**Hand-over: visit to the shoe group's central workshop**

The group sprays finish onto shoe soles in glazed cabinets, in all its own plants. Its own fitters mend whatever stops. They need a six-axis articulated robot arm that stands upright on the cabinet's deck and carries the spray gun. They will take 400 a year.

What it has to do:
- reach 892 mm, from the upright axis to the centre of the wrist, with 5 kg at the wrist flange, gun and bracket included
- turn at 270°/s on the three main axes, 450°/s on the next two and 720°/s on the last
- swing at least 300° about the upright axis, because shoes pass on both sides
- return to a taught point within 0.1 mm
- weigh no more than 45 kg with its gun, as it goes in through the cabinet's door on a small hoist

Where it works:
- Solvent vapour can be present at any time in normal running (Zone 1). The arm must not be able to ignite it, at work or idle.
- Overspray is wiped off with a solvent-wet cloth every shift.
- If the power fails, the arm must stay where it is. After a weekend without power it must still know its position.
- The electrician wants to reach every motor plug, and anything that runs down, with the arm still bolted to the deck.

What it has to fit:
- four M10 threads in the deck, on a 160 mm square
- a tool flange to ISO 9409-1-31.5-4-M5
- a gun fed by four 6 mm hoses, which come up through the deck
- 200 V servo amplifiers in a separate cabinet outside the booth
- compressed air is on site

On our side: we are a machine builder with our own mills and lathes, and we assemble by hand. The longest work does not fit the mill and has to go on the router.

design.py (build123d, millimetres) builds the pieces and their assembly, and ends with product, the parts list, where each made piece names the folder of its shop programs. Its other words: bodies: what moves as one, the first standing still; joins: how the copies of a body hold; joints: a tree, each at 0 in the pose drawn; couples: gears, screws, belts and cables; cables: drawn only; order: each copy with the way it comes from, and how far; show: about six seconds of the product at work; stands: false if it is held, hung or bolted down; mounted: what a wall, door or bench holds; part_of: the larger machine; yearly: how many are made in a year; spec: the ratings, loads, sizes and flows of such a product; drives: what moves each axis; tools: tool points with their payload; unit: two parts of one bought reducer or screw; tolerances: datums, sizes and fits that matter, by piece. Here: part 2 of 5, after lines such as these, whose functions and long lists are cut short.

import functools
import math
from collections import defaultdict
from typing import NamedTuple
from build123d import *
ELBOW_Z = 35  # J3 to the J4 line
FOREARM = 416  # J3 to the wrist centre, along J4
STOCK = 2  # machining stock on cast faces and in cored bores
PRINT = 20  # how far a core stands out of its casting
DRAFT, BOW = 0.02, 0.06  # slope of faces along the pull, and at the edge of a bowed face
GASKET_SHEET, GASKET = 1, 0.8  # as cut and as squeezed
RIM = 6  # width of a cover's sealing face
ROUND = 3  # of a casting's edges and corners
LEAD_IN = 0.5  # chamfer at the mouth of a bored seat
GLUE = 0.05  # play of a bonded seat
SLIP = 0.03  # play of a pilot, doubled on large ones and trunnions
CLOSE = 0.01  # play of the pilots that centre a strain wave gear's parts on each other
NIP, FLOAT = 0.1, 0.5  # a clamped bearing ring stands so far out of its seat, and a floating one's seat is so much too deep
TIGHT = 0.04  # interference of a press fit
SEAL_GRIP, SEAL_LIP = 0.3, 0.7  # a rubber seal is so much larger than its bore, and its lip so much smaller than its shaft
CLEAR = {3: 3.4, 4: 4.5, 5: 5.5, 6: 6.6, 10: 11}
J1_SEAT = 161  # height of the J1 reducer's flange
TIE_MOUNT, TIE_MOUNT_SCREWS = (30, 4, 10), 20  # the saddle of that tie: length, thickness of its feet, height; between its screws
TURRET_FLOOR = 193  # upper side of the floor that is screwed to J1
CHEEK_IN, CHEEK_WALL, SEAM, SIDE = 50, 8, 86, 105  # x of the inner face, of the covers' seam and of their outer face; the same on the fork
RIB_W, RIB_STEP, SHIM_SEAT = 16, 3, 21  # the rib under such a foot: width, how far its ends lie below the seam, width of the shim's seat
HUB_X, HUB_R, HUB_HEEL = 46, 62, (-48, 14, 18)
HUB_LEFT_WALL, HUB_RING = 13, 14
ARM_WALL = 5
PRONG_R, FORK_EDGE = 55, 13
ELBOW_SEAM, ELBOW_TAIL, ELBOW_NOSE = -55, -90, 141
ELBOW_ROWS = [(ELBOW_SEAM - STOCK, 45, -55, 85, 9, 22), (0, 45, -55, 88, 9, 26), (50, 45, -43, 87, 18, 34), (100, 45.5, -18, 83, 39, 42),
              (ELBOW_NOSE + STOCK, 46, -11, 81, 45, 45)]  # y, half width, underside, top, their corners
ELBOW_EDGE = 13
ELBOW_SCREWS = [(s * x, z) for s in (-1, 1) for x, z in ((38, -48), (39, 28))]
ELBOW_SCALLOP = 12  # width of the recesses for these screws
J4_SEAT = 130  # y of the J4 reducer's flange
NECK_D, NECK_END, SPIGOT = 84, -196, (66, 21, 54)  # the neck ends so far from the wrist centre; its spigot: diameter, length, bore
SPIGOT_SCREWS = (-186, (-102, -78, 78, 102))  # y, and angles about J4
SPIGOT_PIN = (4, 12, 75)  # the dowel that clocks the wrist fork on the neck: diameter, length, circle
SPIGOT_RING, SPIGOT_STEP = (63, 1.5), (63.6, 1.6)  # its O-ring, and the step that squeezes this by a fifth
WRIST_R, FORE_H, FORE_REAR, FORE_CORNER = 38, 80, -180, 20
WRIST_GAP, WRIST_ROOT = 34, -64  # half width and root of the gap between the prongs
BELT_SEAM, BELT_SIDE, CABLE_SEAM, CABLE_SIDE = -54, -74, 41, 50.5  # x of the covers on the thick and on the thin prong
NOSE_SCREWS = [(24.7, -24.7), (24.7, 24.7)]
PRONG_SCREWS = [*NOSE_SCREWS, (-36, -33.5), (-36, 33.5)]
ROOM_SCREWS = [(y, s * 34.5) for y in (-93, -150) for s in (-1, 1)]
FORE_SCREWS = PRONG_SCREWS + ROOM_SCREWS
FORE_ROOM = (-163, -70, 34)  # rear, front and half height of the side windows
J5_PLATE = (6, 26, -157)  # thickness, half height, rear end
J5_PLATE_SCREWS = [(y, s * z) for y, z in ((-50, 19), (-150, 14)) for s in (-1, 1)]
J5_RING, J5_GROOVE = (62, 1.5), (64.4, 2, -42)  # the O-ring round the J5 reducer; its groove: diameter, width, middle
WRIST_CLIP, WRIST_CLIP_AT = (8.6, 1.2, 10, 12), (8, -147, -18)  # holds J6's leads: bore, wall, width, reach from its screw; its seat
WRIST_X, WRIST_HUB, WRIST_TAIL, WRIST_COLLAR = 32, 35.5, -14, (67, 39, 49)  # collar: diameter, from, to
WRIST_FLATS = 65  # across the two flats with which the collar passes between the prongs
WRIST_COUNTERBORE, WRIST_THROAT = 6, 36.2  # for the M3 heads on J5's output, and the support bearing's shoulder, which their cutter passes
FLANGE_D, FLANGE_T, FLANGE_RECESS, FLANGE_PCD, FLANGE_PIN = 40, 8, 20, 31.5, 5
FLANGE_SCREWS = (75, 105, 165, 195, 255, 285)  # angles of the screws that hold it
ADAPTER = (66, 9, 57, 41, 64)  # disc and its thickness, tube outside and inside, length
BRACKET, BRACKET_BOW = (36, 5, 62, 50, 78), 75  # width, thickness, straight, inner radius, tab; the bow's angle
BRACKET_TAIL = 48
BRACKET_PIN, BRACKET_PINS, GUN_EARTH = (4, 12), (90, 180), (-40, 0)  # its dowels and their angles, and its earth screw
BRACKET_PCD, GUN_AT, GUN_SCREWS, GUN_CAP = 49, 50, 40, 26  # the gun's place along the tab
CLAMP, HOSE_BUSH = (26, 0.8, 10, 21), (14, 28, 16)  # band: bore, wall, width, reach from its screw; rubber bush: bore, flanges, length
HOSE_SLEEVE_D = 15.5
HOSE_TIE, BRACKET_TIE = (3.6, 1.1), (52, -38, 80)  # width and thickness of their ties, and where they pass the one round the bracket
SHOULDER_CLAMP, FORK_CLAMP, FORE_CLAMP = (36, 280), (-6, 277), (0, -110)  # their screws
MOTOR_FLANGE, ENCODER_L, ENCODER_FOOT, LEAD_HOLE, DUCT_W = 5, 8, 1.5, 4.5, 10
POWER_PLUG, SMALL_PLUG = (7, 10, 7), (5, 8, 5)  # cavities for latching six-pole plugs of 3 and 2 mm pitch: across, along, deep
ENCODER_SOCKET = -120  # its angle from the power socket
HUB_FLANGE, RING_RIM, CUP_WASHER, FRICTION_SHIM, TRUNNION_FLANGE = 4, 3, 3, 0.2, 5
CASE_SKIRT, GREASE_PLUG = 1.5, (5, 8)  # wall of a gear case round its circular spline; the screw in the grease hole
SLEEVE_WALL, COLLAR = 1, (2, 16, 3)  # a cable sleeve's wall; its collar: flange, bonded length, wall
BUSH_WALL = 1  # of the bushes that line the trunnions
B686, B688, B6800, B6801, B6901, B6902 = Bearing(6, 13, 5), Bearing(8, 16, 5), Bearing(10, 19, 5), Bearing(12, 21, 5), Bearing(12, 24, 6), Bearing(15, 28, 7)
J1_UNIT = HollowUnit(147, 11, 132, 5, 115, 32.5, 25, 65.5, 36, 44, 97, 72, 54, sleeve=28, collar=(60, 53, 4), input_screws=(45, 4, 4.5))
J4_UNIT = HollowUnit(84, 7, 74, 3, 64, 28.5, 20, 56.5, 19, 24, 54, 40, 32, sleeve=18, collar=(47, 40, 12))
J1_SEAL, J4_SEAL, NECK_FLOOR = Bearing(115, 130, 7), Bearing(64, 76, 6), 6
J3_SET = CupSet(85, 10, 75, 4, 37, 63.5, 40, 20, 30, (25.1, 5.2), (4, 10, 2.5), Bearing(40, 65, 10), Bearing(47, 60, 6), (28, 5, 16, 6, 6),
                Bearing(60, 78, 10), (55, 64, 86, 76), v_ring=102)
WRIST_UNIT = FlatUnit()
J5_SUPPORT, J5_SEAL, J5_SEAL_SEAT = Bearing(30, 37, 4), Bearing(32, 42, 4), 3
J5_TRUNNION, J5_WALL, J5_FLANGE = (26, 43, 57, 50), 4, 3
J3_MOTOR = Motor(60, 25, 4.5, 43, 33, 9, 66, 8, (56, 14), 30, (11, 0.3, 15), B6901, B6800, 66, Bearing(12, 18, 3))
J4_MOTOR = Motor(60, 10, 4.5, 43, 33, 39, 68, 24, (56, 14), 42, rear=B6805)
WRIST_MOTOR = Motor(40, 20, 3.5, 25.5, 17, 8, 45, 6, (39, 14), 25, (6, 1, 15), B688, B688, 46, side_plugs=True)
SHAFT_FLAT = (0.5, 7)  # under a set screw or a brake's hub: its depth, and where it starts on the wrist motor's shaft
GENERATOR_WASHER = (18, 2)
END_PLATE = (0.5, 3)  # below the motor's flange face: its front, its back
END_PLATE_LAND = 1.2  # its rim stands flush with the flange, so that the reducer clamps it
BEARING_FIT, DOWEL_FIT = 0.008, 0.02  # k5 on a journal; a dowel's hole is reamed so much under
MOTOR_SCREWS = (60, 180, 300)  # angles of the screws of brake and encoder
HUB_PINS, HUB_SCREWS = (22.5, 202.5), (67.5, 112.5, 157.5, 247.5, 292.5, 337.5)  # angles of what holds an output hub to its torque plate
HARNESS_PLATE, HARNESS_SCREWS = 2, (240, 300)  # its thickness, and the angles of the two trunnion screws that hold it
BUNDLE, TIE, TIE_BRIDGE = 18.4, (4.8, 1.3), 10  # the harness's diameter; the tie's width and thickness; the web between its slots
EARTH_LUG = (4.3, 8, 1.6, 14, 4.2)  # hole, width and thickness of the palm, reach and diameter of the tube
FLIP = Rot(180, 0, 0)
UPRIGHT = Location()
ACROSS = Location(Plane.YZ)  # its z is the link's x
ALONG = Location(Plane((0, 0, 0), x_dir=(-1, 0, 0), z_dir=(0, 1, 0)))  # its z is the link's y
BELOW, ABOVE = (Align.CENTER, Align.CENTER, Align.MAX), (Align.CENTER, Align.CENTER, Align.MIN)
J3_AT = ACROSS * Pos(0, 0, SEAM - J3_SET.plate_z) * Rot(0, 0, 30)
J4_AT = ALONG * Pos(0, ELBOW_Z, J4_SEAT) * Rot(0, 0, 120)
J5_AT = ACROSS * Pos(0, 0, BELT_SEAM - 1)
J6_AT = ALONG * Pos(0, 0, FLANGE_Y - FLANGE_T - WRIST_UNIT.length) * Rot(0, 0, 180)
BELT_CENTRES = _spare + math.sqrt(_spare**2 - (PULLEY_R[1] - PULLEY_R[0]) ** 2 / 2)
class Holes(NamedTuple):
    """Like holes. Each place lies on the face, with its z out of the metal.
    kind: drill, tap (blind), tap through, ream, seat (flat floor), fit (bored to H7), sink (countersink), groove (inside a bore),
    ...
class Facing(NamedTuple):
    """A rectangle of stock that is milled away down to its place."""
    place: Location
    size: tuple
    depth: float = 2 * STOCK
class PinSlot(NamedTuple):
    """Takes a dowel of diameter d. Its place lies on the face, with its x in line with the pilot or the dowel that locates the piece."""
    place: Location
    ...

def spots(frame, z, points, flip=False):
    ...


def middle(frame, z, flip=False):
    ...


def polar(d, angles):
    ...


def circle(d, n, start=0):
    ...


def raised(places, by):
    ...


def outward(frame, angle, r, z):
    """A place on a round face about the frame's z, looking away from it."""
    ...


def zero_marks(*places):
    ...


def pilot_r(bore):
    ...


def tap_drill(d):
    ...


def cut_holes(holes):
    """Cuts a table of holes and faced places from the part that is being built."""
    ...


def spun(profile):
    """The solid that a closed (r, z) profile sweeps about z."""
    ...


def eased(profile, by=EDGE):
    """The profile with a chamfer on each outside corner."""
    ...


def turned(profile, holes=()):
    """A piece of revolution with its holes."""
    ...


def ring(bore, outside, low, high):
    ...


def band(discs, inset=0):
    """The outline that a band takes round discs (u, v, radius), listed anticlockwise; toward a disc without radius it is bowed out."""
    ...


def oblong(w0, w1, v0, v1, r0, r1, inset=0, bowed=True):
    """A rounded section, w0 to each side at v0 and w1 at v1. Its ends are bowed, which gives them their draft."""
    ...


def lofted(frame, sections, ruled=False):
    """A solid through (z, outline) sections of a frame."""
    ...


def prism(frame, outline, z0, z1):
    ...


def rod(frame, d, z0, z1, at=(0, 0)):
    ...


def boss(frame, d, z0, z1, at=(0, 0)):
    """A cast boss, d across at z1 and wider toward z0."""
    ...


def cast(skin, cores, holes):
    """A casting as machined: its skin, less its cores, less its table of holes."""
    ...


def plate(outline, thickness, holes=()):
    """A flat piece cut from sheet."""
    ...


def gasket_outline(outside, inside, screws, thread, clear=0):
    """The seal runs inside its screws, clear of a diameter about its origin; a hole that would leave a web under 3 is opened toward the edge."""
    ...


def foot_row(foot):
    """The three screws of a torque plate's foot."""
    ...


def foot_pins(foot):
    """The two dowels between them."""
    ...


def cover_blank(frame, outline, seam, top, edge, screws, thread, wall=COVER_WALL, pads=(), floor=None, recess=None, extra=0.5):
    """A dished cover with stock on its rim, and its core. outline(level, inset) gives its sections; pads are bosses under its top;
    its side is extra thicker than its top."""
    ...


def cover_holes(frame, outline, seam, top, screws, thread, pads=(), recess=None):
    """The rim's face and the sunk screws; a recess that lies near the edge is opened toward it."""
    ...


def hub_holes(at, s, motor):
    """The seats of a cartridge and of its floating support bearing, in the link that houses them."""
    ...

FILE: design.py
# ================================================================== elbow
def elbow_body(inset=0):
    return lofted(ALONG, [(y, oblong(w, w, *sizes, inset)) for y, w, *sizes in ELBOW_ROWS])


def elbow_tail(y, inset=0):
    """Section of the elbow's cover, whose top falls away more than its underside."""
    _, w, low, high, r0, r1 = ELBOW_ROWS[0]
    drop = ELBOW_EDGE / 3 * ((y - ELBOW_SEAM) / (ELBOW_TAIL - ELBOW_SEAM)) ** 6
    return oblong(w - inset + drop / 2, w - inset + drop / 2, low + inset - drop, high - inset - drop, r0 - inset / 5, r1 - inset / 2)


@functools.cache
def elbow_skin():
    with BuildPart() as skin:
        add(elbow_body())
        add(boss(ACROSS, J3_SET.v_ring + 1, 30, HUB_X + STOCK))
        add(boss(ACROSS, J3_SET.support.od + 14, -30, -HUB_X - STOCK))
    return skin.part


@functools.cache
def elbow_cores():
    seat, nose = J3_AT.position.X - MOTOR_FLANGE, J4_SEAT - MOTOR_FLANGE
    _, w, *tail = ELBOW_ROWS[0]
    with BuildPart() as room:
        add(elbow_body(ARM_WALL))
        add(prism(ALONG, oblong(w, w, *tail, ARM_WALL + 1), ELBOW_SEAM - PRINT, ELBOW_SEAM + 2))
        add(rod(J4_AT, 2 * HUB_X, -MOTOR_FLANGE - 11, PRINT), mode=Mode.SUBTRACT)  # ring that carries the J4 drive
        add(rod(ACROSS, J3_SET.case_d + 9, seat - HUB_RING, HUB_X), mode=Mode.SUBTRACT)  # ring that carries the J3 drive
        add(rod(ACROSS, J3_SET.support.od + 10, -HUB_X, HUB_LEFT_WALL - HUB_X), mode=Mode.SUBTRACT)
        add([rod(ALONG, 13, ELBOW_SEAM - 2 * PRINT, ELBOW_SEAM + 17, at) for at in ELBOW_SCREWS], mode=Mode.SUBTRACT)
        add(rod(ACROSS, J3_MOTOR.can + 0.5 - 2 * STOCK, 0, seat + 2 * STOCK))
        add(rod(ACROSS, J3_SET.case_d - 2 * STOCK, seat + STOCK, HUB_X + PRINT))
        add(rod(ACROSS, J3_SET.support.od - 6 - 2 * STOCK, -HUB_X - PRINT, -10))
        add(rod(ALONG, J4_MOTOR.can - 2 * STOCK, nose - 20, nose + 2 * STOCK, (0, ELBOW_Z)))
        add(rod(J4_AT, J4_MOTOR.encoder + 2 * STOCK, -J4_MOTOR.end - STOCK, J4_MOTOR.brake_z))  # room for J4's encoder beside the ring
        add(rod(ALONG, J4_UNIT.od - 2 * STOCK, nose + STOCK, ELBOW_NOSE + PRINT, (0, ELBOW_Z)))
    return [room.part]


def elbow_holes():
    return [Facing(ALONG * Pos(0, 15, ELBOW_SEAM) * FLIP, (100, 150)), *hub_holes(J3_AT, J3_SET, J3_MOTOR),
            Holes("tap", 4, 10.5, spots(ALONG, ELBOW_SEAM, ELBOW_SCREWS, True)),
            Holes("face", 100, 2 * STOCK, middle(J4_AT, ELBOW_NOSE - J4_SEAT)),
            Holes("seat", J4_UNIT.od + 0.5, ELBOW_NOSE - J4_SEAT + MOTOR_FLANGE, middle(J4_AT, ELBOW_NOSE - J4_SEAT)),
            Holes("fit", J4_MOTOR.can, 12, middle(J4_AT, -MOTOR_FLANGE)),
            Holes("tap through", J4_UNIT.screw, 11, spots(J4_AT, -MOTOR_FLANGE, circle(J4_UNIT.pcd, J4_UNIT.n)))]


def elbow_marks():
    return zero_marks(*spots(ACROSS, -ELBOW_ROWS[1][1], [(0, PRONG_R + 6)], True), Pos(0, ELBOW_NOSE - 4, ELBOW_ROWS[-1][3]))


def make_elbow_housing():
    return cast(elbow_skin(), elbow_cores(), elbow_holes() + elbow_marks())


def elbow_cover_blank():
    return cover_blank(ALONG, elbow_tail, ELBOW_SEAM, ELBOW_TAIL, ELBOW_EDGE, ELBOW_SCREWS, 4, recess=ELBOW_SCALLOP)


def elbow_cover_holes():
    return cover_holes(ALONG, elbow_tail, ELBOW_SEAM, ELBOW_TAIL, ELBOW_SCREWS, 4, recess=ELBOW_SCALLOP)


def make_elbow_cover():
    return cast(*elbow_cover_blank(), elbow_cover_holes())


def elbow_gasket_outline():
    _, w, *tail = ELBOW_ROWS[0]
    return gasket_outline(oblong(w, w, *tail, 0.3), oblong(w, w, *tail, RIM), ELBOW_SCREWS, 4)


# ================================================================== forearm
def neck_profile():
    """The forearm's neck along J4, from the reducer's flange. The wrist fork is warmed to go on or off its tight spigot."""
    u, (spigot, length, bore) = J4_UNIT, SPIGOT
    skirt, end = ELBOW_NOSE - J4_SEAT + 1.5, FOREARM + NECK_END - J4_SEAT
    step_r, step_z = SPIGOT_STEP[0] / 2, end + length - SPIGOT_STEP[1]
    return eased([(u.sleeve / 2 + GLUE / 2, u.out_z + 1.5), (u.shaft / 2 + 1.5, u.out_z + 1.5), (u.shaft / 2 + 1.5, u.out_z), (u.out_d / 2 + SLIP / 2, u.out_z),
                  (u.out_d / 2 + SLIP / 2, u.out_z - 0.6), (u.body / 2 + 2, u.out_z - 0.6), (u.body / 2 + 2, skirt + J4_SEAL.b), (J4_SEAL.od / 2, skirt + J4_SEAL.b),
                  (J4_SEAL.od / 2, skirt), (NECK_D / 2, skirt), (NECK_D / 2, end), ((spigot + TIGHT) / 2, end), ((spigot + TIGHT) / 2, step_z),
                  (step_r, step_z), (step_r, end + length), (bore / 2, end + length), (bore / 2, u.out_z + NECK_FLOOR), (u.sleeve / 2 + GLUE / 2, u.out_z + NECK_FLOOR)])


def spigot_places(frame, z, d):
    """The radial screws between the neck and the wrist fork; frame has J4 as its z."""
    return [outward(frame, a, d / 2, z) for a in SPIGOT_SCREWS[1]]


def neck_holes():
    u = J4_UNIT
    return [Holes("drill", CLEAR[3], NECK_FLOOR, spots(UPRIGHT, u.out_z, circle(u.out_pcd, u.n), True)),
            Holes("tap through", 4, 7, spigot_places(UPRIGHT, FOREARM + SPIGOT_SCREWS[0] - J4_SEAT, SPIGOT[0]))]


def neck_blind_holes():
    pin, length, pcd = SPIGOT_PIN
    return [Holes("ream", pin - DOWEL_FIT, length / 2 + 2.5, spots(UPRIGHT, FOREARM + NECK_END - J4_SEAT, polar(pcd, [0]))),
            *zero_marks(outward(UPRIGHT, 90, NECK_D / 2, ELBOW_NOSE - J4_SEAT + 5.5))]


def make_forearm_neck():
    return turned(neck_profile(), neck_holes() + neck_blind_holes())


def fore_side(x, inset=0):
    """Side outline of the wrist fork and its covers; its rear corners come forward toward the sides."""
    rear = FORE_REAR + FORE_CORNER + 0.6 * max(abs(x) - WRIST_GAP - 2, 0)
    return band([(rear, FORE_CORNER - FORE_H / 2, FORE_CORNER), (0, 0, WRIST_R), (rear, FORE_H / 2 - FORE_CORNER, FORE_CORNER)], inset)


def fore_window():
    rear, front, h = FORE_ROOM
    return band([(front - 8, 8 - h, 8), (front - 8, h - 8, 8), (rear + 14, h - 14, 14), (rear + 14, 14 - h, 14)])


def wrist_gap():
    return prism(UPRIGHT, oblong(WRIST_GAP, WRIST_GAP, WRIST_ROOT, WRIST_R + PRINT, 9, 3, bowed=False), -FORE_H / 2 - 12, FORE_H / 2 + 12)


@functools.cache
def wrist_fork_skin():
    stations = (BELT_SEAM - STOCK, -WRIST_GAP - 2, 0, WRIST_GAP + 2, CABLE_SEAM + STOCK)
    with BuildPart() as skin:
        add(lofted(ACROSS, [(x, fore_side(x, 1.5 * DRAFT * (abs(x) + BELT_SEAM))) for x in stations], True))
        add(wrist_gap(), mode=Mode.SUBTRACT)
        fillet(skin.edges(Select.NEW), ROUND - 1)
        add(spun([(0, NECK_END - STOCK), (NECK_D / 2, NECK_END - STOCK), (NECK_D / 2, FORE_REAR), (FORE_H / 2 - 3, FORE_REAR + 32), (0, FORE_REAR + 32)]).moved(ALONG))
    return skin.part


@functools.cache
def wrist_fork_cores():
    """The room inside with its prints, and the seat of the J5 reducer."""
    channel, (clip_x, *clip) = WRIST_GAP + J5_WALL + STOCK, WRIST_CLIP_AT
    with BuildPart() as room:
        add(prism(ACROSS, fore_window(), BELT_SEAM - PRINT, CABLE_SEAM + PRINT))
        add([rod(ACROSS, 10, BELT_SEAM - 2 * PRINT, CABLE_SEAM + 2 * PRINT, at) for at in ROOM_SCREWS], mode=Mode.SUBTRACT)
        add([prism(ACROSS, band([(y, z, 5.5), (y - 14, z, 5.5)]), BELT_SEAM - 2 * PRINT, BELT_SEAM + 16) for y, z in J5_PLATE_SCREWS[2:]], mode=Mode.SUBTRACT)
        add(rod(ALONG, SPIGOT[0] - 2 * STOCK, NECK_END - PRINT, NECK_END + SPIGOT[1] + 2))
        add(rod(ALONG, SPIGOT[2] - 8, NECK_END, FORE_ROOM[0] + 16))
        add(prism(ACROSS, band([(*clip, 5.5), (*ROOM_SCREWS[2], 4.5)]), clip_x - 8, clip_x + STOCK), mode=Mode.SUBTRACT)  # lug of the cable clip
        add(prism(ACROSS, band([(FORE_ROOM[1] - 20, 0, 11), (0, 0, 11)]), channel - STOCK, CABLE_SEAM + PRINT))  # way of J6's leads and the purge tube
        add(rod(ACROSS, J5_TRUNNION[1] - 2 * STOCK, WRIST_GAP - 1, CABLE_SEAM + PRINT))
    return [room.part, rod(ACROSS, WRIST_UNIT.od - 2 * STOCK, BELT_SEAM - PRINT, 0)]


def wrist_fork_holes():
    wall, (_, pilot, flange, pcd) = WRIST_GAP + J5_WALL, J5_TRUNNION
    radial, clip = spigot_places(ALONG, SPIGOT_SCREWS[0], NECK_D - 1), spots(ACROSS, WRIST_CLIP_AT[0], [WRIST_CLIP_AT[1:]])
    (groove, width, groove_x), (pin, length, pin_pcd) = J5_GROOVE, SPIGOT_PIN
    return [Facing(ACROSS * Pos(-72, 0, CABLE_SEAM), (230, 90)), Facing(ACROSS * Pos(-72, 0, BELT_SEAM) * FLIP, (230, 90)),
            Holes("fit", WRIST_UNIT.od, -BELT_SEAM - WRIST_GAP + 1, middle(ACROSS, BELT_SEAM, True)),
            Holes("groove", groove, width, middle(ACROSS, groove_x - width / 2, True)),
            Holes("seat", flange + 2, CABLE_SEAM - wall, middle(ACROSS, CABLE_SEAM)),
            Holes("fit", pilot, J5_WALL + 1, middle(ACROSS, wall)),
            Holes("tap through", 3, J5_WALL, spots(ACROSS, wall, circle(pcd, 3))),
            Holes("face", 16, 2 * STOCK, clip), Holes("tap through", 4, 9, clip),
            Holes("tap", 3, 7, spots(ACROSS, BELT_SEAM, FORE_SCREWS, True) + spots(ACROSS, CABLE_SEAM, ROOM_SCREWS)),
            Holes("tap through", 3, CABLE_SEAM - WRIST_GAP, spots(ACROSS, CABLE_SEAM, PRONG_SCREWS)),
            Holes("tap", 4, 9.5, spots(ACROSS, BELT_SEAM, J5_PLATE_SCREWS, True)),
            Holes("face", NECK_D + 6, 2 * STOCK, middle(ALONG, NECK_END, True)),
            Holes("fit", SPIGOT[0], SPIGOT[1] + 0.5, middle(ALONG, NECK_END, True)),
            PinSlot(ALONG * Pos(pin_pcd / 2, 0, NECK_END) * FLIP, pin, length / 2 + 1),
            Holes("face", 10, 2 * STOCK, raised(radial, 0.5)), Holes("sink", 9, 2.25, raised(radial, 0.5)), Holes("drill", CLEAR[4], 10, radial),
            Facing(Pos(*FORE_CLAMP, FORE_H / 2), (2 * WRIST_GAP, 16)),
            Holes("tap through", 4, 7, spots(UPRIGHT, FORE_H / 2, [FORE_CLAMP]))]


def wrist_fork_marks():
    return zero_marks(Pos(-WRIST_GAP - 4.5, 0, WRIST_R + 0.5))


def make_wrist_fork():
    return cast(wrist_fork_skin(), wrist_fork_cores(), wrist_fork_holes() + wrist_fork_marks())


def belt_cover_blank():
    return cover_blank(ACROSS, fore_side, BELT_SEAM, BELT_SIDE, 11, FORE_SCREWS, 3, wall=3.5, extra=0)


def belt_cover_holes():
    relief = Holes("seat", WRIST_UNIT.od + 1, 1, middle(ACROSS, BELT_SEAM - GASKET))  # its front bosses clear the reducer
    return [*cover_holes(ACROSS, fore_side, BELT_SEAM, BELT_SIDE, FORE_SCREWS, 3), relief]


def make_belt_cover():
    return cast(*belt_cover_blank(), belt_cover_holes())


def cable_cover_blank():
    return cover_blank(ACROSS, fore_side, CABLE_SEAM, CABLE_SIDE, 5, FORE_SCREWS, 3, wall=3.5)


def cable_cover_holes():
    return cover_holes(ACROSS, fore_side, CABLE_SEAM, CABLE_SIDE, FORE_SCREWS, 3)


def make_cable_cover():
    return cast(*cable_cover_blank(), cable_cover_holes())


def fore_gasket_outline(seam):
    return gasket_outline(fore_side(seam, 0.3), fore_side(seam, 4.5), FORE_SCREWS, 3, (WRIST_UNIT.od + 0.2) * (seam == BELT_SEAM))


def j5_plate_outline():
    """Seen along J5: it carries the reducer, and the motor in slots that tighten the belt."""
    _, half, rear = J5_PLATE
    with BuildSketch() as outline:
        Circle(WRIST_UNIT.od / 2 + 1)
        with Locations(*NOSE_SCREWS):  # room for the cover's bosses
            Circle(8, mode=Mode.SUBTRACT)
        with Locations((rear / 2, 0)):
            RectangleRounded(-rear, 2 * half, 10)
        with Locations(*J5_PLATE_SCREWS):
            Circle(CLEAR[4] / 2, mode=Mode.SUBTRACT)
        with Locations((-BELT_CENTRES, 0)):
            SlotCenterToCenter(2, 26, mode=Mode.SUBTRACT)
            with Locations(*circle(WRIST_UNIT.pcd, 4, 45)):
                SlotCenterToCenter(2, 4.5, mode=Mode.SUBTRACT)
    return outline.sketch


def j5_plate_holes():
    t, u = J5_PLATE[0], WRIST_UNIT
    return [Holes("seat", u.od + SLIP, 1, middle(UPRIGHT, t)), Holes("seat", WRIST_MOTOR.plate + 2, 0.8, middle(UPRIGHT, t - 1)),  # for the reducer and its O-ring
            Holes("ream", B686.od + SLIP, t - 1, middle(UPRIGHT, t - 1.8)),
            Holes("tap through", u.screw, t - 1, spots(UPRIGHT, t - 1, circle(u.pcd, u.n, 22.5)))]


def make_j5_plate():
    return plate(j5_plate_outline(), J5_PLATE[0], j5_plate_holes())


# ================================================================== wrist and tool
@functools.cache
def wrist_skin():
    d, start, end = WRIST_COLLAR
    outline = [(WRIST_TAIL, 0, WRIST_HUB - 1), (0, 0, WRIST_HUB)]
    with BuildPart() as skin:
        add(lofted(ACROSS, [(x, band(outline, DRAFT * abs(x))) for x in (-WRIST_X - STOCK, 0, WRIST_X + STOCK)], True))
        add(spun([(0, 0), (WRIST_X - 0.5, 0), (WRIST_X - 0.5, start - 2), (d / 2, start + 1), (d / 2, end + STOCK), (0, end + STOCK)]).moved(ALONG))
    return skin.part


@functools.cache
def wrist_cores():
    seat, inner = J6_AT.position.Y - MOTOR_FLANGE, WRIST_MOTOR.can / 2 + 1
    with BuildPart() as room:
        add(prism(ACROSS, band([(WRIST_TAIL, 0, WRIST_HUB - 6), (-2, 0, WRIST_HUB - 6)]), -inner, inner))
        add(rod(ALONG, 2 * inner - 0.4, 0, seat - 12))
        add(rod(ALONG, WRIST_MOTOR.can - 2 * STOCK, 0, seat + 2 * STOCK))
        add(rod(ALONG, WRIST_UNIT.od - 2 * STOCK, seat + STOCK, WRIST_COLLAR[2] + PRINT))
        add(rod(ACROSS, J5_SUPPORT.od - 1 - 2 * STOCK, 0, WRIST_X + PRINT))
    return [room.part]


def wrist_holes():
    u, seat, output = WRIST_UNIT, J6_AT.position.Y - MOTOR_FLANGE, J5_AT.position.X + WRIST_UNIT.length
    screws, bearing_x = circle(u.out_pcd, u.out_n, 15), WRIST_X - J5_SEAL_SEAT
    flats = [Facing(at, (20, 30)) for side in (-1, 1) for at in spots(ACROSS, side * WRIST_FLATS / 2, [(sum(WRIST_COLLAR[1:]) / 2, 0)], side < 0)]
    return [Facing(ACROSS * Pos(-8, 0, WRIST_X), (88, 76)), Facing(ACROSS * Pos(-8, 0, -WRIST_X) * FLIP, (88, 76)), *flats,
            Holes("fit", u.out_d + SLIP, WRIST_X + output, middle(ACROSS, -WRIST_X, True)),
            Holes("drill", CLEAR[3], 7, spots(ACROSS, output, screws, True)),
            Holes("fit", J5_SEAL.od, J5_SEAL_SEAT, middle(ACROSS, WRIST_X)),
            Holes("fit", J5_SUPPORT.od, J5_SUPPORT.b + FLOAT / 2, middle(ACROSS, bearing_x)),
            Holes("seat", WRIST_THROAT, 3, middle(ACROSS, bearing_x - J5_SUPPORT.b - FLOAT / 2)),
            Holes("seat", WRIST_COUNTERBORE, 3.5, spots(ACROSS, output + 7, screws)),
            Holes("face", WRIST_COLLAR[0] + 4, 2 * STOCK, middle(ALONG, WRIST_COLLAR[2])),
            Holes("fit", u.od, WRIST_COLLAR[2] - seat, middle(ALONG, WRIST_COLLAR[2])),
            Holes("seat", WRIST_MOTOR.can + 0.5, 13, middle(ALONG, seat)),
            Holes("tap", u.screw, 8, spots(J6_AT, -MOTOR_FLANGE, circle(u.pcd, u.n, 22.5)))]


def wrist_marks():
    return zero_marks(Pos(4 - WRIST_X, 0, WRIST_HUB - 0.5), Pos(0, WRIST_COLLAR[1] - 5, WRIST_X - 0.5))


def make_wrist_housing():
    return cast(wrist_skin(), wrist_cores(), wrist_holes() + wrist_marks())


def tool_flange_profile():
    """z = 0 is the mounting face."""
    pilot, back = pilot_r(WRIST_UNIT.pilot), FRICTION_SHIM - FLANGE_T
    return eased([(0, -4), (0, -FLANGE_T - 2.5), (pilot, -FLANGE_T - 2.5), (pilot, back), (FLANGE_D / 2 - 0.01, back), (FLANGE_D / 2 - 0.01, 0),
                  (FLANGE_RECESS / 2, 0), (FLANGE_RECESS / 2, -4)])


def tool_flange_holes():
    screws = polar(WRIST_UNIT.out_pcd, FLANGE_SCREWS)
    return [Holes("tap through", 5, FLANGE_T, spots(UPRIGHT, 0, circle(FLANGE_PCD, 4, 45))), Holes("ream", FLANGE_PIN, FLANGE_T, spots(UPRIGHT, 0, polar(FLANGE_PCD, [0]))),
            Holes("seat", 6, 3.5, spots(UPRIGHT, 0, screws)), Holes("drill", CLEAR[3], FLANGE_T - 3.5, spots(UPRIGHT, -3.5, screws))]


def tool_flange_marks():
    return zero_marks(outward(UPRIGHT, -90, FLANGE_D / 2, -5.5))


def make_tool_flange():
    return turned(tool_flange_profile(), tool_flange_holes() + tool_flange_marks())


def make_flange_shim():
    holes = Holes("drill", CLEAR[3], FRICTION_SHIM, spots(UPRIGHT, FRICTION_SHIM, polar(WRIST_UNIT.out_pcd, FLANGE_SCREWS)))
    return turned(ring(WRIST_UNIT.pilot + 0.4, FLANGE_D - 1, 0, FRICTION_SHIM), [holes])

def adapter_profile():
    disc, t, outside, inside, length = ADAPTER
    pilot = FLANGE_RECESS / 2 - SLIP  # e8, which leaves the dowel room to enter
    return eased([(6, -3), (pilot, -3), (pilot, 0), (disc / 2, 0), (disc / 2, t), (outside / 2, t), (outside / 2, length), (inside / 2, length), (inside / 2, t), (6, t)])


def adapter_holes():
    t, length = ADAPTER[1], ADAPTER[4]
    return [Holes("drill", CLEAR[5], t, spots(UPRIGHT, 0, circle(FLANGE_PCD, 4, 45), True)), Holes("ream", FLANGE_PIN - DOWEL_FIT, t, spots(UPRIGHT, 0, polar(FLANGE_PCD, [0]), True)),
            Holes("tap", 4, 9.5, spots(UPRIGHT, length, circle(BRACKET_PCD, 4, 45)))]


def adapter_pin_holes():
    pin, length = BRACKET_PIN
    return [Holes("ream", pin - DOWEL_FIT, length - BRACKET[1] + 2.5, spots(UPRIGHT, ADAPTER[4], polar(BRACKET_PCD, BRACKET_PINS)))]


def make_gun_adapter():
    return turned(adapter_profile(), adapter_holes() + adapter_pin_holes())


def bracket_holes():
    t = BRACKET[1]
    return [Holes("ream", BRACKET_PIN[0], t, spots(UPRIGHT, t, polar(BRACKET_PCD, BRACKET_PINS[:1]))), Holes("tap through", 4, t, spots(UPRIGHT, t, [GUN_EARTH]))]


def bracket_slot():
    t = BRACKET[1]
    return [PinSlot(Pos(*polar(BRACKET_PCD, BRACKET_PINS)[1], t) * Rot(0, 0, sum(BRACKET_PINS) / 2 - 90), BRACKET_PIN[0], t + 0.5)]


def gun_face():
    """Where the gun sits on the bracket's tab; z points to the gun's rear."""
    _, t, straight, radius, _ = BRACKET
    return Pos(straight, 0, t + radius) * Rot(0, 180 - BRACKET_BOW, 0) * Pos(-GUN_AT, 0, t + radius)


def make_gun_bracket():
    width, t, straight, radius, tab = BRACKET
    with BuildPart() as bracket:
        with BuildSketch():  # foot
            Circle(BRACKET_PCD / 2 + 7)
            with Locations((-BRACKET_TAIL, 0)):
                Rectangle(straight + BRACKET_TAIL, width, align=(Align.MIN, Align.CENTER))
            with Locations(*circle(BRACKET_PCD, 4, 45)):
                Circle(CLEAR[4] / 2, mode=Mode.SUBTRACT)
        extrude(amount=t)
        with BuildSketch(Plane.YZ.offset(straight)):  # bow
            Rectangle(width, t, align=(Align.CENTER, Align.MIN))
        revolve(axis=Axis((straight, 0, t + radius), (0, -1, 0)), revolution_arc=BRACKET_BOW)
        with BuildSketch(Plane(gun_face())):  # tab
            with Locations((GUN_AT - tab / 2, 0)):
                Rectangle(tab, width)
            Circle(GUN_CAP / 2 + 0.5, mode=Mode.SUBTRACT)
            with Locations(*circle(GUN_SCREWS, 2)):
                Circle(CLEAR[5] / 2, mode=Mode.SUBTRACT)
        extrude(amount=-t)
        cut_holes(bracket_holes() + bracket_slot())
    return bracket.part


def clip_eye(sizes):
    bore, wall, _, reach = sizes
    return Pos(reach, bore / 2 + wall + 0.4)


def make_p_clip(sizes):
    """A band that its screw draws shut; the screw stands along y, and both ends of the band lie on y = 0."""
    bore, wall, width, reach = sizes
    with BuildPart() as clip:
        with BuildSketch():
            with Locations((-width / 2, 0)):
                Rectangle(reach + width / 2, 2 * wall, align=(Align.MIN, Align.MIN))
            with Locations(clip_eye(sizes)):
                Circle(bore / 2 + wall)
                Circle(bore / 2, mode=Mode.SUBTRACT)
        extrude(amount=width / 2, both=True)
        cut_holes([Holes("drill", CLEAR[4], 2 * wall, middle(ALONG, 2 * wall))])
    return clip.part


def make_hose_bush():
    """It is slit, to be laid round the hoses."""
    (bore, flanges, length), waist, land = HOSE_BUSH, (CLAMP[0] + SEAL_GRIP) / 2, CLAMP[2] / 2 + 0.2
    half = [(waist, land), (flanges / 2, land), (flanges / 2, length / 2), (bore / 2, length / 2)]
    with BuildPart() as bush:
        add(turned(eased(half + [(r, -z) for r, z in half[::-1]], 1)))
        Box(flanges, 0.3, length, align=(Align.MIN, Align.CENTER, Align.CENTER), mode=Mode.SUBTRACT)
    return bush.part


# ================================================================== motors
def rear_wall_holes(m):
    rear = -m.length
    return [Holes("tap", 3, 7, spots(UPRIGHT, rear, polar(m.brake[0] - 7, MOTOR_SCREWS), True)),
            Holes("drill", LEAD_HOLE, m.wall, spots(UPRIGHT, rear, [(m.lead_r, 0)], True))]


def can_r(m):
    """The housing's radius round the stator."""
    return m.can / 2 if m.nose else min(m.od / 2 + 4, m.can / 2 - 0.5)


def vent_holes(m):
    """They let the purge air through the room of the windings."""
    return [Holes("drill", 4, can_r(m) - m.od / 2 + 1.5, [outward(UPRIGHT, a, can_r(m), m.wall + 2.5 - m.length) for a in (-90, 90)])]


def stator_seat(m, start):
    """From the mouth of the stator's bore, over the ledge that it rests on, down to the rear wall."""
    seat, ledge = (m.od + GLUE) / 2, -m.first - m.stack
    return [(seat, start), (seat, ledge), (m.od / 2 - 1, ledge), (m.od / 2 - 1, m.wall - m.length)]


def housing_profile(m, unit):
    """A motor's housing: its flange has the reducer's diameter and holes, and its rear wall holds a bearing."""
    floor, seat = m.wall - m.length, (m.rear.od + (SLIP if m.nose else GLUE)) / 2
    rear = [(seat, floor), (seat, floor - m.rear.b), (m.rear.od / 2 - 1.25, floor - m.rear.b), (m.rear.od / 2 - 1.25, -m.length), (can_r(m), -m.length)]
    if m.nose:  # the end plate and an O-ring close its mouth
        mouth = [(m.plate / 2 + 1.5, 0), (m.plate / 2 + 1.5, -0.8), (m.plate / 2, -0.8), (m.plate / 2, -END_PLATE[1]), *stator_seat(m, -END_PLATE[1])]
        flange, outside = (unit.od - CLOSE) / 2, [(can_r(m), -MOTOR_FLANGE)]
    else:  # it fits over the hollow reducer's body
        body, pilot = (unit.body + SLIP) / 2, pilot_r(m.can)
        mouth = [(body, 0), (body, -unit.depth - 1), *stator_seat(m, -unit.depth - 1)]
        flange, outside = pilot_r(unit.od), [(can_r(m), -unit.depth - 5), (pilot, -unit.depth - 5), (pilot, -MOTOR_FLANGE)]
    return eased([*mouth, *rear, *outside, (flange, -MOTOR_FLANGE), (flange, 0)])


def housing_holes(m, unit):
    start = 22.5 * (unit is WRIST_UNIT)
    belt_drive = [Holes("tap through", 3, MOTOR_FLANGE, spots(UPRIGHT, 0, circle(unit.pcd, 4, 45)))] * (unit is WRIST_UNIT)
    return [Holes("drill", CLEAR[unit.screw], MOTOR_FLANGE, spots(UPRIGHT, 0, circle(unit.pcd, unit.n, start))), *belt_drive, *rear_wall_holes(m), *vent_holes(m)]


def make_motor_housing(m, unit):
    return turned(housing_profile(m, unit), housing_holes(m, unit))


def end_plate_profile(m):
    (front, back), end, seat = END_PLATE, m.front_z, m.front_z + m.front.b
    rim, bore, land = (m.plate + TIGHT) / 2, m.front.od / 2, m.plate / 2 - END_PLATE_LAND
    throat = m.seal.od / 2 if m.seal else bore - 1.25
    return eased([(throat, -front), (land, -front), (land, 0), (rim, 0), (rim, -back), (bore + 2.5, -back), (bore + 2.5, end), (bore, end), (bore, seat), (throat, seat)])


def make_motor_end_plate(m):
    return turned(end_plate_profile(m))


def shaft_profile(m):
    (nose, shoulder, tip), (top, bottom) = m.nose, m.rotor_z
    front, rear, seat = (m.front.d + BEARING_FIT) / 2, (m.rear.d + BEARING_FIT) / 2, (m.rotor_bore - GLUE) / 2
    front_z, rear_z, end, top = m.front_z, m.wall - m.length, 2 - m.end, min(top, m.front_z - 0.5)
    return eased([(0, tip), (nose / 2 - 0.01, tip), (nose / 2 - 0.01, shoulder), (front, shoulder), (front, front_z), (m.front.d / 2 + 1, front_z), (m.front.d / 2 + 1, top),
                  (seat, top), (seat, bottom), (seat + 1.5, bottom), (seat + 1.5, bottom - 1.5), (m.rear.d / 2 + 1, bottom - 1.5), (m.rear.d / 2 + 1, rear_z),
                  (rear, rear_z), (rear, -m.length), (m.tail / 2, -m.length), (m.tail / 2, end), (0, end)], 0.2)


def key_seat(m, s):
    """The middle of the keyway's floor."""
    nose, shoulder, tip = m.nose
    return Pos(nose / 2 - s.key[2], 0, round((shoulder + tip) / 2)) * Rot(0, 90, 0)


def shaft_holes(m):
    return [Holes("tap", 4, 9.5, middle(UPRIGHT, m.nose[2]))]


def make_keyed_shaft(m, s):
    width, length, depth = s.key
    with BuildPart() as shaft:
        add(turned(shaft_profile(m), [*shaft_holes(m), tail_flat(m)]))
        with BuildSketch(Plane(key_seat(m, s))):  # keyway, DIN 6885
            SlotOverall(length, width)
        extrude(amount=depth, mode=Mode.SUBTRACT)
    return shaft.part


def shaft_flat(d, low, high):
    return Facing(Pos(d / 2 - SHAFT_FLAT[0], 0, (low + high) / 2) * Rot(0, 90, 0), (high - low, d), SHAFT_FLAT[0])


def tail_flat(m):
    """Drives the brake's hub."""
    return shaft_flat(m.tail, -m.end, -m.length - 0.3)


def wrist_shaft_flats():
    return [shaft_flat(WRIST_MOTOR.nose[0], SHAFT_FLAT[1], WRIST_MOTOR.nose[2] - 2), tail_flat(WRIST_MOTOR)]


def make_wrist_motor_shaft():
    return turned(shaft_profile(WRIST_MOTOR), wrist_shaft_flats())


def hollow_shaft_profile(m, u):
    """Carries rotor, brake and encoder; its socket goes over the reducer's input end, and its tail runs in the housing's bearing."""
    (top, bottom), socket, mouth, floor = m.rotor_z, (u.input_d + SLIP) / 2, -u.depth - 0.8, m.wall - m.length
    seat, journal, bore, end = (m.rotor_bore - GLUE) / 2, (m.rear.d + BEARING_FIT) / 2, u.sleeve / 2 + 1, 0.5 - m.end
    rim, shoulder = u.input_d / 2 + (3 if u.input_screws else 4), m.rear.d / 2 + 1
    return eased([(bore, u.input_z), (socket, u.input_z), (socket, mouth), (rim, mouth), (rim, top), (seat, top), (seat, bottom), (shoulder, bottom), (shoulder, floor),
                  (journal, floor), (journal, -m.length), (m.tail / 2, -m.length), (m.tail / 2, end), (bore, end)])


def shaft_screws(m, u):
    """J1's shaft is bolted to the reducer's input. J4's leaves no room for heads beside its tail, so its socket is bonded and has two set screws."""
    if u.input_screws:
        return spots(UPRIGHT, m.rotor_z[1], circle(u.input_screws[0], 6), True)
    return [outward(UPRIGHT, a, u.input_d / 2 + 4, (u.input_z - u.depth - 0.8) / 2) for a in (0, 90)]


def hollow_shaft_holes(m, u):
    if u.input_screws:
        return [Holes("drill", u.input_screws[1] + 0.3, u.input_z - m.rotor_z[1], shaft_screws(m, u))]
    return [Holes("tap through", 3, 4.5, shaft_screws(m, u))]


def make_hollow_shaft(m, u):
    return turned(hollow_shaft_profile(m, u), [*hollow_shaft_holes(m, u), tail_flat(m)])


def collar_z(u):
    """The seat of a sleeve's collar, on the floor of the link that the reducer turns."""
    return TURRET_FLOOR - J1_SEAT if u is J1_UNIT else u.out_z + NECK_FLOOR


def sleeve_span(m, u):
    """The cable sleeve is bonded into its collar, is centred by the link's floor, and reaches past the encoder."""
    return -m.end - 2, collar_z(u) + COLLAR[1]


def make_cable_sleeve(m, u):
    return turned(ring(u.sleeve - 2 * SLEEVE_WALL, u.sleeve, *sleeve_span(m, u)))


def collar_profile(u):
    """The sleeve stops on its shoulder, whose flared mouth keeps the harness off the tube's edge."""
    (t, length, wall), seat, flange, bore = COLLAR, (u.sleeve + GLUE) / 2, u.collar[0] / 2, u.sleeve / 2 - SLEEVE_WALL
    hub, top = u.sleeve / 2 + wall, length + wall
    return eased([(seat, 0), (flange, 0), (flange, t), (hub, t), (hub, top), (bore + 2, top), (bore, top - 2), (bore, length), (seat, length)])


def collar_holes(u):
    return [Holes("drill", CLEAR[3], COLLAR[0], spots(UPRIGHT, 0, circle(*u.collar[1:]), True))]


def make_sleeve_collar(u):
    return turned(collar_profile(u), collar_holes(u))


# ------------------------------------------------------------------ their bought parts
def slot_bars(m):
    with BuildSketch(Plane.XY.offset(-m.first)) as bars:
        with PolarLocations(m.lead_r, 12):
            Circle((m.od - m.gap_d) / 8)
    return bars.sketch


def make_stator(m):
    with BuildPart() as stator:
        add(turned(ring(m.gap_d, m.od, -m.first - m.stack, -m.first)))
        extrude(slot_bars(m), -m.stack, mode=Mode.SUBTRACT)
    return stator.part


def make_windings(m):
    with BuildPart() as windings:
        for low in (-m.first, -m.first - m.stack - m.coil):
            add(turned(eased(ring(m.gap_d + 1, m.od - 4.4, low, low + m.coil), 1)))
        extrude(slot_bars(m), -m.stack)
        add(rod(UPRIGHT, LEAD_HOLE - 1, -m.first - m.stack, -m.length, (m.lead_r, 0)))  # three phases, to the socket
    return windings.part


def make_rotor(m):
    top, bottom = m.rotor_z
    with BuildPart() as rotor:
        add(turned(ring(m.rotor_bore, m.gap_d - 1, bottom, top)))
        with Locations((0, 0, bottom)):
            with PolarLocations(m.gap_d / 2 - 0.5, 10):  # between the magnets
                Box(3, 0.6, top - bottom, align=ABOVE, mode=Mode.SUBTRACT)
    return rotor.part


def motor_sockets(m):
    """The floors of the sockets for the power plug and the encoder's plug; z points out of them."""
    if m.side_plugs:
        return [outward(UPRIGHT, 0, m.socket_r - SMALL_PLUG[2], m.brake_z + m.brake[1] / 2 + side * (SMALL_PLUG[0] + 1.5) / 2) for side in (1, -1)]
    return [Pos((m.encoder + POWER_PLUG[0] + 3) / 2, 0, m.brake_z + 0.5) * FLIP,
            Rot(0, 0, ENCODER_SOCKET) * Pos((m.encoder + SMALL_PLUG[0]) / 2, 0, m.brake_z - ENCODER_FOOT) * FLIP]


def add_socket(floor, plug):
    """Adds a shroud with its keyway and the nose for the plug's latch to the part that is being built."""
    across, along, deep = plug
    with Locations(floor * Pos(0, 0, -ENCODER_FOOT)):
        Box(across + 2, along + 2, deep + ENCODER_FOOT, align=ABOVE)
    with Locations(floor * Pos(0, along / 2 + 1, deep - 2)):
        Box(2.5, 1.2, 1.5)
    with Locations(floor):
        Box(across, along, deep, align=ABOVE, mode=Mode.SUBTRACT)
    with Locations(floor * Pos(1, -along / 2)):
        Box(1.5, 1, deep, align=ABOVE, mode=Mode.SUBTRACT)


def make_brake(m):
    (d, length), hub, top = m.brake, m.tail / 2 + 3.3, -m.length
    disc = top - length + 4
    with BuildPart() as brake:
        add(turned([(hub, top), (d / 2, top), (d / 2, top - length), (hub, top - length), (hub, disc - 1.2), (d / 2 - 7, disc - 1.2), (d / 2 - 7, disc + 1.2), (hub, disc + 1.2)]))
        with Locations((m.socket_r, 0, top)):  # cap over the phases' leads
            Box(m.socket_r - d / 2 + 2, DUCT_W, 5, align=(Align.MAX, Align.CENTER, Align.MAX))
        with Locations((d / 2, 0, top)):  # their duct
            Box(5, DUCT_W, length, align=BELOW)
        for floor in motor_sockets(m)[:1 + m.side_plugs]:
            add_socket(floor, SMALL_PLUG if m.side_plugs else POWER_PLUG)
        cut_holes([Holes("drill", CLEAR[3], length, spots(UPRIGHT, top, polar(d - 7, MOTOR_SCREWS)))])
    return brake.part


def make_brake_disc(m):
    (d, length), bore, top = m.brake, (m.tail + GLUE) / 2, -m.length - 0.5
    disc, low = -m.length - length + 4, -m.length - length + 0.5
    with BuildPart() as hub:
        add(turned([(bore, top), (bore + 3, top), (bore + 3, disc + 1), (d / 2 - 7.5, disc + 1), (d / 2 - 7.5, disc - 1), (bore + 3, disc - 1), (bore + 3, low), (bore, low)]))
        with Locations((bore - SHAFT_FLAT[0], 0, low)):  # the flat in its bore
            Box(1, 2 * math.sqrt(m.tail * SHAFT_FLAT[0]) + 1, top - low, align=(Align.MIN, Align.CENTER, Align.MIN))
    return hub.part


def make_encoder(m):
    top, r, bore, ears = m.brake_z, m.encoder / 2, m.tail / 2 + 0.5, m.brake[0] - 7
    with BuildPart() as encoder:
        add(turned([(bore, top), (r, top), (r, -m.end), (bore, -m.end), (bore, 1.5 - m.end), (r - 1.5, 1.5 - m.end), (r - 1.5, top - ENCODER_FOOT), (bore, top - ENCODER_FOOT)]))
        with BuildSketch(Plane.XY.offset(top)):
            with PolarLocations((ears / 2 + r - 2) / 2, len(MOTOR_SCREWS), MOTOR_SCREWS[0]):
                SlotCenterToCenter(ears / 2 - r + 2, 7)
            if m.side_plugs:  # flat lead to the socket on the brake
                with Locations((r - 1, 0)):
                    Rectangle(m.brake[0] / 2 - r, 5, align=(Align.MIN, Align.CENTER))
        extrude(amount=-ENCODER_FOOT)
        if not m.side_plugs:
            add_socket(motor_sockets(m)[1], SMALL_PLUG)
        cut_holes([Holes("drill", CLEAR[3], ENCODER_FOOT, spots(UPRIGHT, top, polar(ears, MOTOR_SCREWS)))])
    return encoder.part


def make_encoder_disc(m):
    top, bore, rim = m.brake_z - ENCODER_FOOT - 0.3, (m.tail + GLUE) / 2, m.encoder / 2 - 2
    return turned([(bore, top), (rim, top), (rim, top - 1), (bore + 2, top - 1), (bore + 2, 2 - m.end), (bore, 2 - m.end)])


# ================================================================== reducers
def make_hollow_unit_housing(u):
    bore, room = u.shaft / 2 + 0.45, u.out_d / 2 + 0.45
    return turned(eased([(bore, -u.depth), (u.body / 2, -u.depth), (u.body / 2, 0), (u.od / 2, 0), (u.od / 2, u.flange), (u.body / 2, u.flange),
                         (u.body / 2, u.out_z - 1), (room, u.out_z - 1), (room, 2), (bore, 2)]),
                  [Holes("drill", u.screw + 0.5, u.flange, spots(UPRIGHT, u.flange, circle(u.pcd, u.n)))])


def output_threads(u):
    return Holes("seat", u.screw, 1.5 * u.screw, spots(UPRIGHT, u.out_z, circle(u.out_pcd, u.n)))


def make_hollow_unit_output(u):
    return turned(eased(ring(u.shaft + 0.9, u.out_d, 2.3, u.out_z), 0.2), [output_threads(u)])


def input_threads(u):
    if not u.input_screws:
        return []
    pcd, thread, depth = u.input_screws
    return [Holes("seat", thread, depth, spots(UPRIGHT, u.input_z, circle(pcd, 6), True))]


def make_hollow_unit_input(u):
    step = -u.depth - 0.4
    return turned(eased([(u.bore / 2, u.input_z), (u.input_d / 2, u.input_z), (u.input_d / 2, step), (u.shaft / 2, step), (u.shaft / 2, u.out_z + 1), (u.bore / 2, u.out_z + 1)]),
                  input_threads(u))


def through_holes(s, z, depth):
    """The ring of screws that clamps a cartridge's parts together and to its link."""
    return [Holes("drill", s.screw + 0.5, depth, spots(UPRIGHT, z, circle(s.pcd, s.n)))]


def boss_holes(s, z, depth):
    return [Holes("drill", s.screw + 0.5, depth, spots(UPRIGHT, z, circle(s.boss_pcd, 8)))]


def make_circular_spline(s):
    return turned(eased(ring(1.002 * s.pd, s.od - CLOSE, 0, s.w)), through_holes(s, s.w, s.w))


def make_flexspline(s):
    r, t, b, top = 0.4965 * s.pd, 0.012 * s.pd, s.boss / 2, s.boss_z
    return turned([(s.boss_bore / 2, top), (b, top), (b, top - t / 2), (r - 4 * t, top - t / 2), (r - t / 2, top - 4 * t), (r - t / 2, s.w + t), (r, s.w), (r, 0.3),
                   (r - 1.5 * t, 0.3), (r - 1.5 * t, top - 4.5 * t), (r - 4.5 * t, top - 1.5 * t), (b, top - 1.5 * t), (b, top - s.boss_t), (s.boss_bore / 2, top - s.boss_t)],
                  boss_holes(s, top, s.boss_t))


def generator_top(m, s):
    return m.nose[1] + s.w + s.hub[1]


def make_wave_generator(m, s):
    (bore, low, _), (width, _, depth) = m.nose, s.key
    ball, race, rim, top = 0.07 * s.pd, 0.41 * s.pd, 0.475 * s.pd, generator_top(m, s)
    with BuildPart() as plug:
        add(turned([(bore / 2, low), (rim, low), (rim, s.w), (race + 0.4 * ball, s.w), (race + 0.4 * ball, s.w / 2), (race - 0.4 * ball, s.w / 2), (race - 0.4 * ball, s.w),
                    (s.hub[0] / 2, s.w), (s.hub[0] / 2, top), (bore / 2, top)]))
        with Locations((0, 0, s.w / 2)):
            with PolarLocations(race, 23):
                Sphere(ball / 2)
        Box(bore / 2 + width - depth + 0.3, width, top, align=(Align.MIN, Align.CENTER, Align.MIN), mode=Mode.SUBTRACT)
    return plug.part


def generator_washer_outline():
    with BuildSketch() as outline:
        Circle(GENERATOR_WASHER[0] / 2)
        Circle(CLEAR[4] / 2, mode=Mode.SUBTRACT)
    return outline.sketch


def make_generator_washer():
    return plate(generator_washer_outline(), GENERATOR_WASHER[1])


def cup_washer_outline(s):
    with BuildSketch() as outline:
        Circle(s.boss / 2)
        Circle(s.boss_bore / 2 + 0.2, mode=Mode.SUBTRACT)
        with PolarLocations(s.boss_pcd / 2, 8):
            Circle((s.screw + 0.5) / 2, mode=Mode.SUBTRACT)
    return outline.sketch


def make_cup_washer(s):
    return plate(cup_washer_outline(s), CUP_WASHER)


def make_friction_shim(s):
    return plate(cup_washer_outline(s), FRICTION_SHIM)


def make_hub_shim(s):
    pcd, thread, pilot, *_ = s.out
    holes = Holes("drill", CLEAR[thread], FRICTION_SHIM, spots(UPRIGHT, FRICTION_SHIM, polar(pcd, HUB_SCREWS + HUB_PINS)))
    return turned(ring(pilot + 0.4, s.bearing.d - 1, 0, FRICTION_SHIM), [holes])


def case_top(s):
    return s.case_z - 1 - NIP


def gear_case_profile(m, s):
    """Its skirt centres the circular spline and the motor on the roller bearing, and a cone leads it into the V-ring."""
    cup, seat, top, low = round(s.pd / 2 + 1.5), s.bearing.od / 2, case_top(s), 0.5 - MOTOR_FLANGE
    outside, o_ring = pilot_r(s.case_d), m.plate / 2 + 1.5
    return eased([(s.od / 2, low + 0.2), (s.od / 2 + 0.2, low), (s.case_d / 2 - 0.9, low), (outside, low + 3), (outside, top), (seat, top), (seat, s.bearing_z),
                  (seat - 3, s.bearing_z), (seat - 3, s.boss_z + 1), (cup, s.boss_z + 1), (cup, s.w + 0.8), (o_ring, s.w + 0.8), (o_ring, s.w), (s.od / 2, s.w)])


def gear_case_holes(s):
    return through_holes(s, case_top(s), case_top(s) - s.w)


def make_gear_case(m, s):
    return turned(gear_case_profile(m, s), gear_case_holes(s))


def bearing_ring_profile(s):
    """Clamps the crossed roller bearing's outer ring, which also centres it, and holds the lip seal."""
    z, pilot, seal = s.case_z, (s.bearing.od + SLIP) / 2, s.seal.od / 2
    rim, top = (s.od - 0.2) / 2, s.plate_z - 1
    return eased([(seal - 1.5, z), (pilot, z), (pilot, z - 1), (rim, z - 1), (rim, z + RING_RIM), (seal + 3.5, z + RING_RIM), (seal + 3.5, top), (seal, top), (seal, z + 1), (seal - 1.5, z + 1)])


def bearing_ring_holes(s):
    return through_holes(s, s.case_z + RING_RIM, RING_RIM + 1)


def make_bearing_ring(s):
    return turned(bearing_ring_profile(s), bearing_ring_holes(s))


def hub_face(s):
    """The sleeve is ground to suit its bearing and stands proud of the hub's shim, so that the torque plate clamps the bearing's split ring."""
    return s.plate_z - FRICTION_SHIM - 0.03


def hub_ends(s):
    return s.boss_z - s.boss_t + 1, s.plate_z + s.out[3] - 1


def output_hub_profile(s):
    cup, journal, pilot = (s.boss_bore - SLIP) / 2, (s.bearing.d + BEARING_FIT) / 2, (s.out[2] - SLIP) / 2
    (low, top), seat = hub_ends(s), s.boss_z + FRICTION_SHIM
    return eased([(0, low), (cup, low), (cup, seat), (s.bearing.d / 2 + 4, seat), (s.bearing.d / 2 + 4, s.bearing_z), (journal, s.bearing_z),
                  (journal, hub_face(s)), (pilot, hub_face(s)), (pilot, top), (0, top)])


def output_hub_holes(s):
    (pcd, thread, *_), (low, top), (plug, length) = s.out, hub_ends(s), GREASE_PLUG
    return [Holes("tap", s.screw, 2 * s.screw + 1.5, spots(UPRIGHT, s.boss_z + FRICTION_SHIM, circle(s.boss_pcd, 8), True)),
            Holes("tap", thread, 2 * thread + 2, spots(UPRIGHT, hub_face(s), polar(pcd, HUB_SCREWS))),
            Holes("tap", plug, length + 2, middle(UPRIGHT, top)), Holes("drill", tap_drill(plug), top - low - length - 1, middle(UPRIGHT, low, True))]  # grease way into the cup


def hub_pin_holes(s):
    """Drilled and reamed through the torque plate, which is screwed on for this; both are marked as a pair."""
    pcd, pin, *_ = s.out
    return [Holes("ream", pin - DOWEL_FIT, 13, spots(UPRIGHT, hub_face(s), polar(pcd, HUB_PINS)))]


def make_output_hub(s):
    return turned(output_hub_profile(s), output_hub_holes(s) + hub_pin_holes(s))


def seal_sleeve_profile(s):
    return eased(ring(s.bearing.d + SLIP + BEARING_FIT, s.seal.d, s.case_z, s.plate_z), LEAD_IN)


def make_seal_sleeve(s):
    return turned(seal_sleeve_profile(s))


def torque_plate_outline(s, axis, foot):
    """Ties the cartridge's output hub to the right cheek; seen along the joint, in the cheek's coordinates."""
    pcd, thread, *_ = s.out
    hub = (axis.position.Y, axis.position.Z)
    with BuildSketch() as outline:
        add(Face(band([(*foot[0], 9), (*foot[1], 9), (*hub, s.seal.d / 2 + 2)])))
        with Locations(hub):
            with Locations(*polar(pcd, HUB_SCREWS)):
                Circle(CLEAR[thread] / 2, mode=Mode.SUBTRACT)
        with Locations(*foot_row(foot)):
            Circle(CLEAR[thread] / 2, mode=Mode.SUBTRACT)
    return outline.sketch


def torque_plate_holes(s, axis, foot):
    (pcd, pin, pilot, t, dowel), hub = s.out, Pos(axis.position.Y, axis.position.Z)
    return [Holes("ream", pilot, t, middle(hub, t)), Holes("ream", pin - DOWEL_FIT, t, spots(hub, t, polar(pcd, HUB_PINS))),
            Holes("ream", dowel - DOWEL_FIT, t, spots(UPRIGHT, t, foot_pins(foot)))]


def make_torque_plate(s, axis, foot):
    return plate(torque_plate_outline(s, axis, foot), s.out[3], torque_plate_holes(s, axis, foot))


def make_foot_shim(s, foot):
    """Lies between a torque plate's foot and its rib."""
    _, thread, _, _, dowel = s.out
    with BuildSketch() as outline:
        add(Face(band([(*at, RIB_W / 2) for at in foot])))
        with Locations(*foot_row(foot)):
            Circle(CLEAR[thread] / 2, mode=Mode.SUBTRACT)
        with Locations(*foot_pins(foot)):
            Circle(dowel / 2 + 0.5, mode=Mode.SUBTRACT)
    return plate(outline.sketch, FRICTION_SHIM)


def trunnion_profile(sizes, bearing, neck, flange_t):
    """z = 0 is the seat of its flange; the harness runs through it. neck leads from the bearing's shoulder to the pilot."""
    (bore, pilot, flange, _), journal, shoulder = sizes, (bearing.d + BEARING_FIT) / 2, neck[0][1]
    tip = shoulder - bearing.b
    return eased([(bore / 2, tip), (journal, tip), (journal, shoulder), *neck, (pilot / 2 - SLIP, 0), (flange / 2, 0), (flange / 2, flange_t),
                  (bore / 2 + 2, flange_t), (bore / 2, flange_t - 2)])


def joint_trunnion_profile(s):
    shoulder = HUB_X - CHEEK_IN - CHEEK_WALL
    cone = [(s.support.d / 2 + 1, shoulder), (s.trunnion[1] / 2 - SLIP, shoulder + 1.5)]  # leads it into the V-ring
    return trunnion_profile(s.trunnion, s.support, cone, TRUNNION_FLANGE)


def joint_bush_profile(s):
    """Lines a trunnion and covers both its edges."""
    r, low, top = (s.trunnion[0] - 2 * GLUE) / 2, HUB_X - CHEEK_IN - CHEEK_WALL - s.support.b - 0.8, TRUNNION_FLANGE
    bore = s.trunnion[0] / 2 - BUSH_WALL
    return [(bore, low + 0.5), (bore + 0.5, low), (r - 0.2, low), (r, low + 0.2), (r, top - 2), (r + 1.5, top - 0.5), (r + 1.5, top - 0.2), (r + 1.3, top),
            (bore + 1.2, top), (bore, top - 1.2)]


def make_joint_bush(s):
    return turned(joint_bush_profile(s))


def joint_trunnion_holes(s):
    return [Holes("drill", CLEAR[4], TRUNNION_FLANGE, spots(UPRIGHT, TRUNNION_FLANGE, circle(s.trunnion[3], 6)))]


def make_trunnion(s):
    return turned(joint_trunnion_profile(s), joint_trunnion_holes(s))


def harness_plate_outline(s, tie):
    """Seen along the joint, from its axis. It lies on the trunnion, and the harness is tied to it before its loop."""
    (u, v, heading), screws = tie, polar(s.trunnion[3], HARNESS_SCREWS)
    with BuildSketch() as outline:
        add(Face(band([(*screws[0], 4.5), (u, v, 13), (*screws[1], 4.5)])))
        with Locations(*screws):
            Circle(CLEAR[4] / 2, mode=Mode.SUBTRACT)
        with Locations(Pos(u, v) * Rot(0, 0, heading)):
            with GridLocations(0, TIE_BRIDGE + 4, 1, 2):
                RectangleRounded(TIE[0] + 1.2, 4, 0.5, mode=Mode.SUBTRACT)
    return outline.sketch


def make_harness_plate(s, tie):
    return plate(harness_plate_outline(s, tie), HARNESS_PLATE)


def tie_place(axis, tie):
    """On the harness plate's face: x runs along the harness, z toward the cover."""
    u, v, heading = tie
    return axis * Pos(u, v, -CHEEK_IN - CHEEK_WALL - TRUNNION_FLANGE - HARNESS_PLATE) * Rot(0, 0, heading) * FLIP


def tie_round(loop, sizes):
    """A tie drawn tight round discs (y, z, radius); its head sits on the last."""
    (width, t), (y, z, r) = sizes, loop[-1]
    with BuildPart() as tie:
        with BuildSketch(Plane.YZ):
            for inset, mode in ((-t, Mode.ADD), (0, Mode.SUBTRACT)):
                add(Face(band(loop, inset) if len(loop) > 1 else Wire.make_circle(r - inset)), mode=mode)
        extrude(amount=width / 2, both=True)
        with Locations((0, y, z + r)):  # head
            Box(width + 3, width + 3, width + 0.8, align=ABOVE)
    return tie.part


def make_cable_tie():
    corner = TIE_BRIDGE / 2 - 0.3
    return tie_round([(-corner, 0.3 - HARNESS_PLATE, 0.45), (corner, 0.3 - HARNESS_PLATE, 0.45), (0, BUNDLE / 2, BUNDLE / 2)], TIE)


def make_tie_mount():
    """The harness lies along x on its bridge, and the tie passes under this."""
    length, foot, height = TIE_MOUNT
    with BuildPart() as mount:
        with BuildSketch():
            SlotOverall(length, TIE_BRIDGE)
            with Locations(*circle(TIE_MOUNT_SCREWS, 2)):
                Circle(CLEAR[4] / 2, mode=Mode.SUBTRACT)
        extrude(amount=foot)
        Box(TIE_BRIDGE, TIE_BRIDGE, height, align=ABOVE)
        fillet(mount.faces().sort_by(Axis.Z)[-1].edges().filter_by(Axis.Y), 1.5)
        with Locations((0, 0, height - HARNESS_PLATE)):
            Box(TIE[0] + 1.2, TIE_BRIDGE, 2 * TIE[1], align=BELOW, mode=Mode.SUBTRACT)
    return mount.part


def make_bracket_tie():
    edge, low, high = BRACKET[0] / 2 - 0.3, ADAPTER[4] + 0.3, ADAPTER[4] + BRACKET[1] - 0.3
    return tie_round([(-edge, low, 0.45), (edge, low, 0.45), (edge, high, 0.45), (*BRACKET_TIE[1:], HOSE_SLEEVE_D / 2)], HOSE_TIE)


def make_hose_tie():
    return tie_round([(0, 0, (HOSE_SLEEVE_D - SEAL_GRIP) / 2)], HOSE_TIE)


def make_earth_lug():
    hole, width, t, reach, tube = EARTH_LUG
    with BuildPart() as lug:
        with BuildSketch():
            Circle(width / 2)
            Rectangle(reach - 6, tube, align=(Align.MIN, Align.CENTER))
            Circle(hole / 2, mode=Mode.SUBTRACT)
        extrude(amount=t)
        with BuildSketch(Plane.YZ.offset(reach)):
            with Locations((0, tube / 2 + 0.1)):
                Circle(tube / 2)
                Circle(tube / 2 - 0.8, mode=Mode.SUBTRACT)
        extrude(amount=-7)
    return lug.part
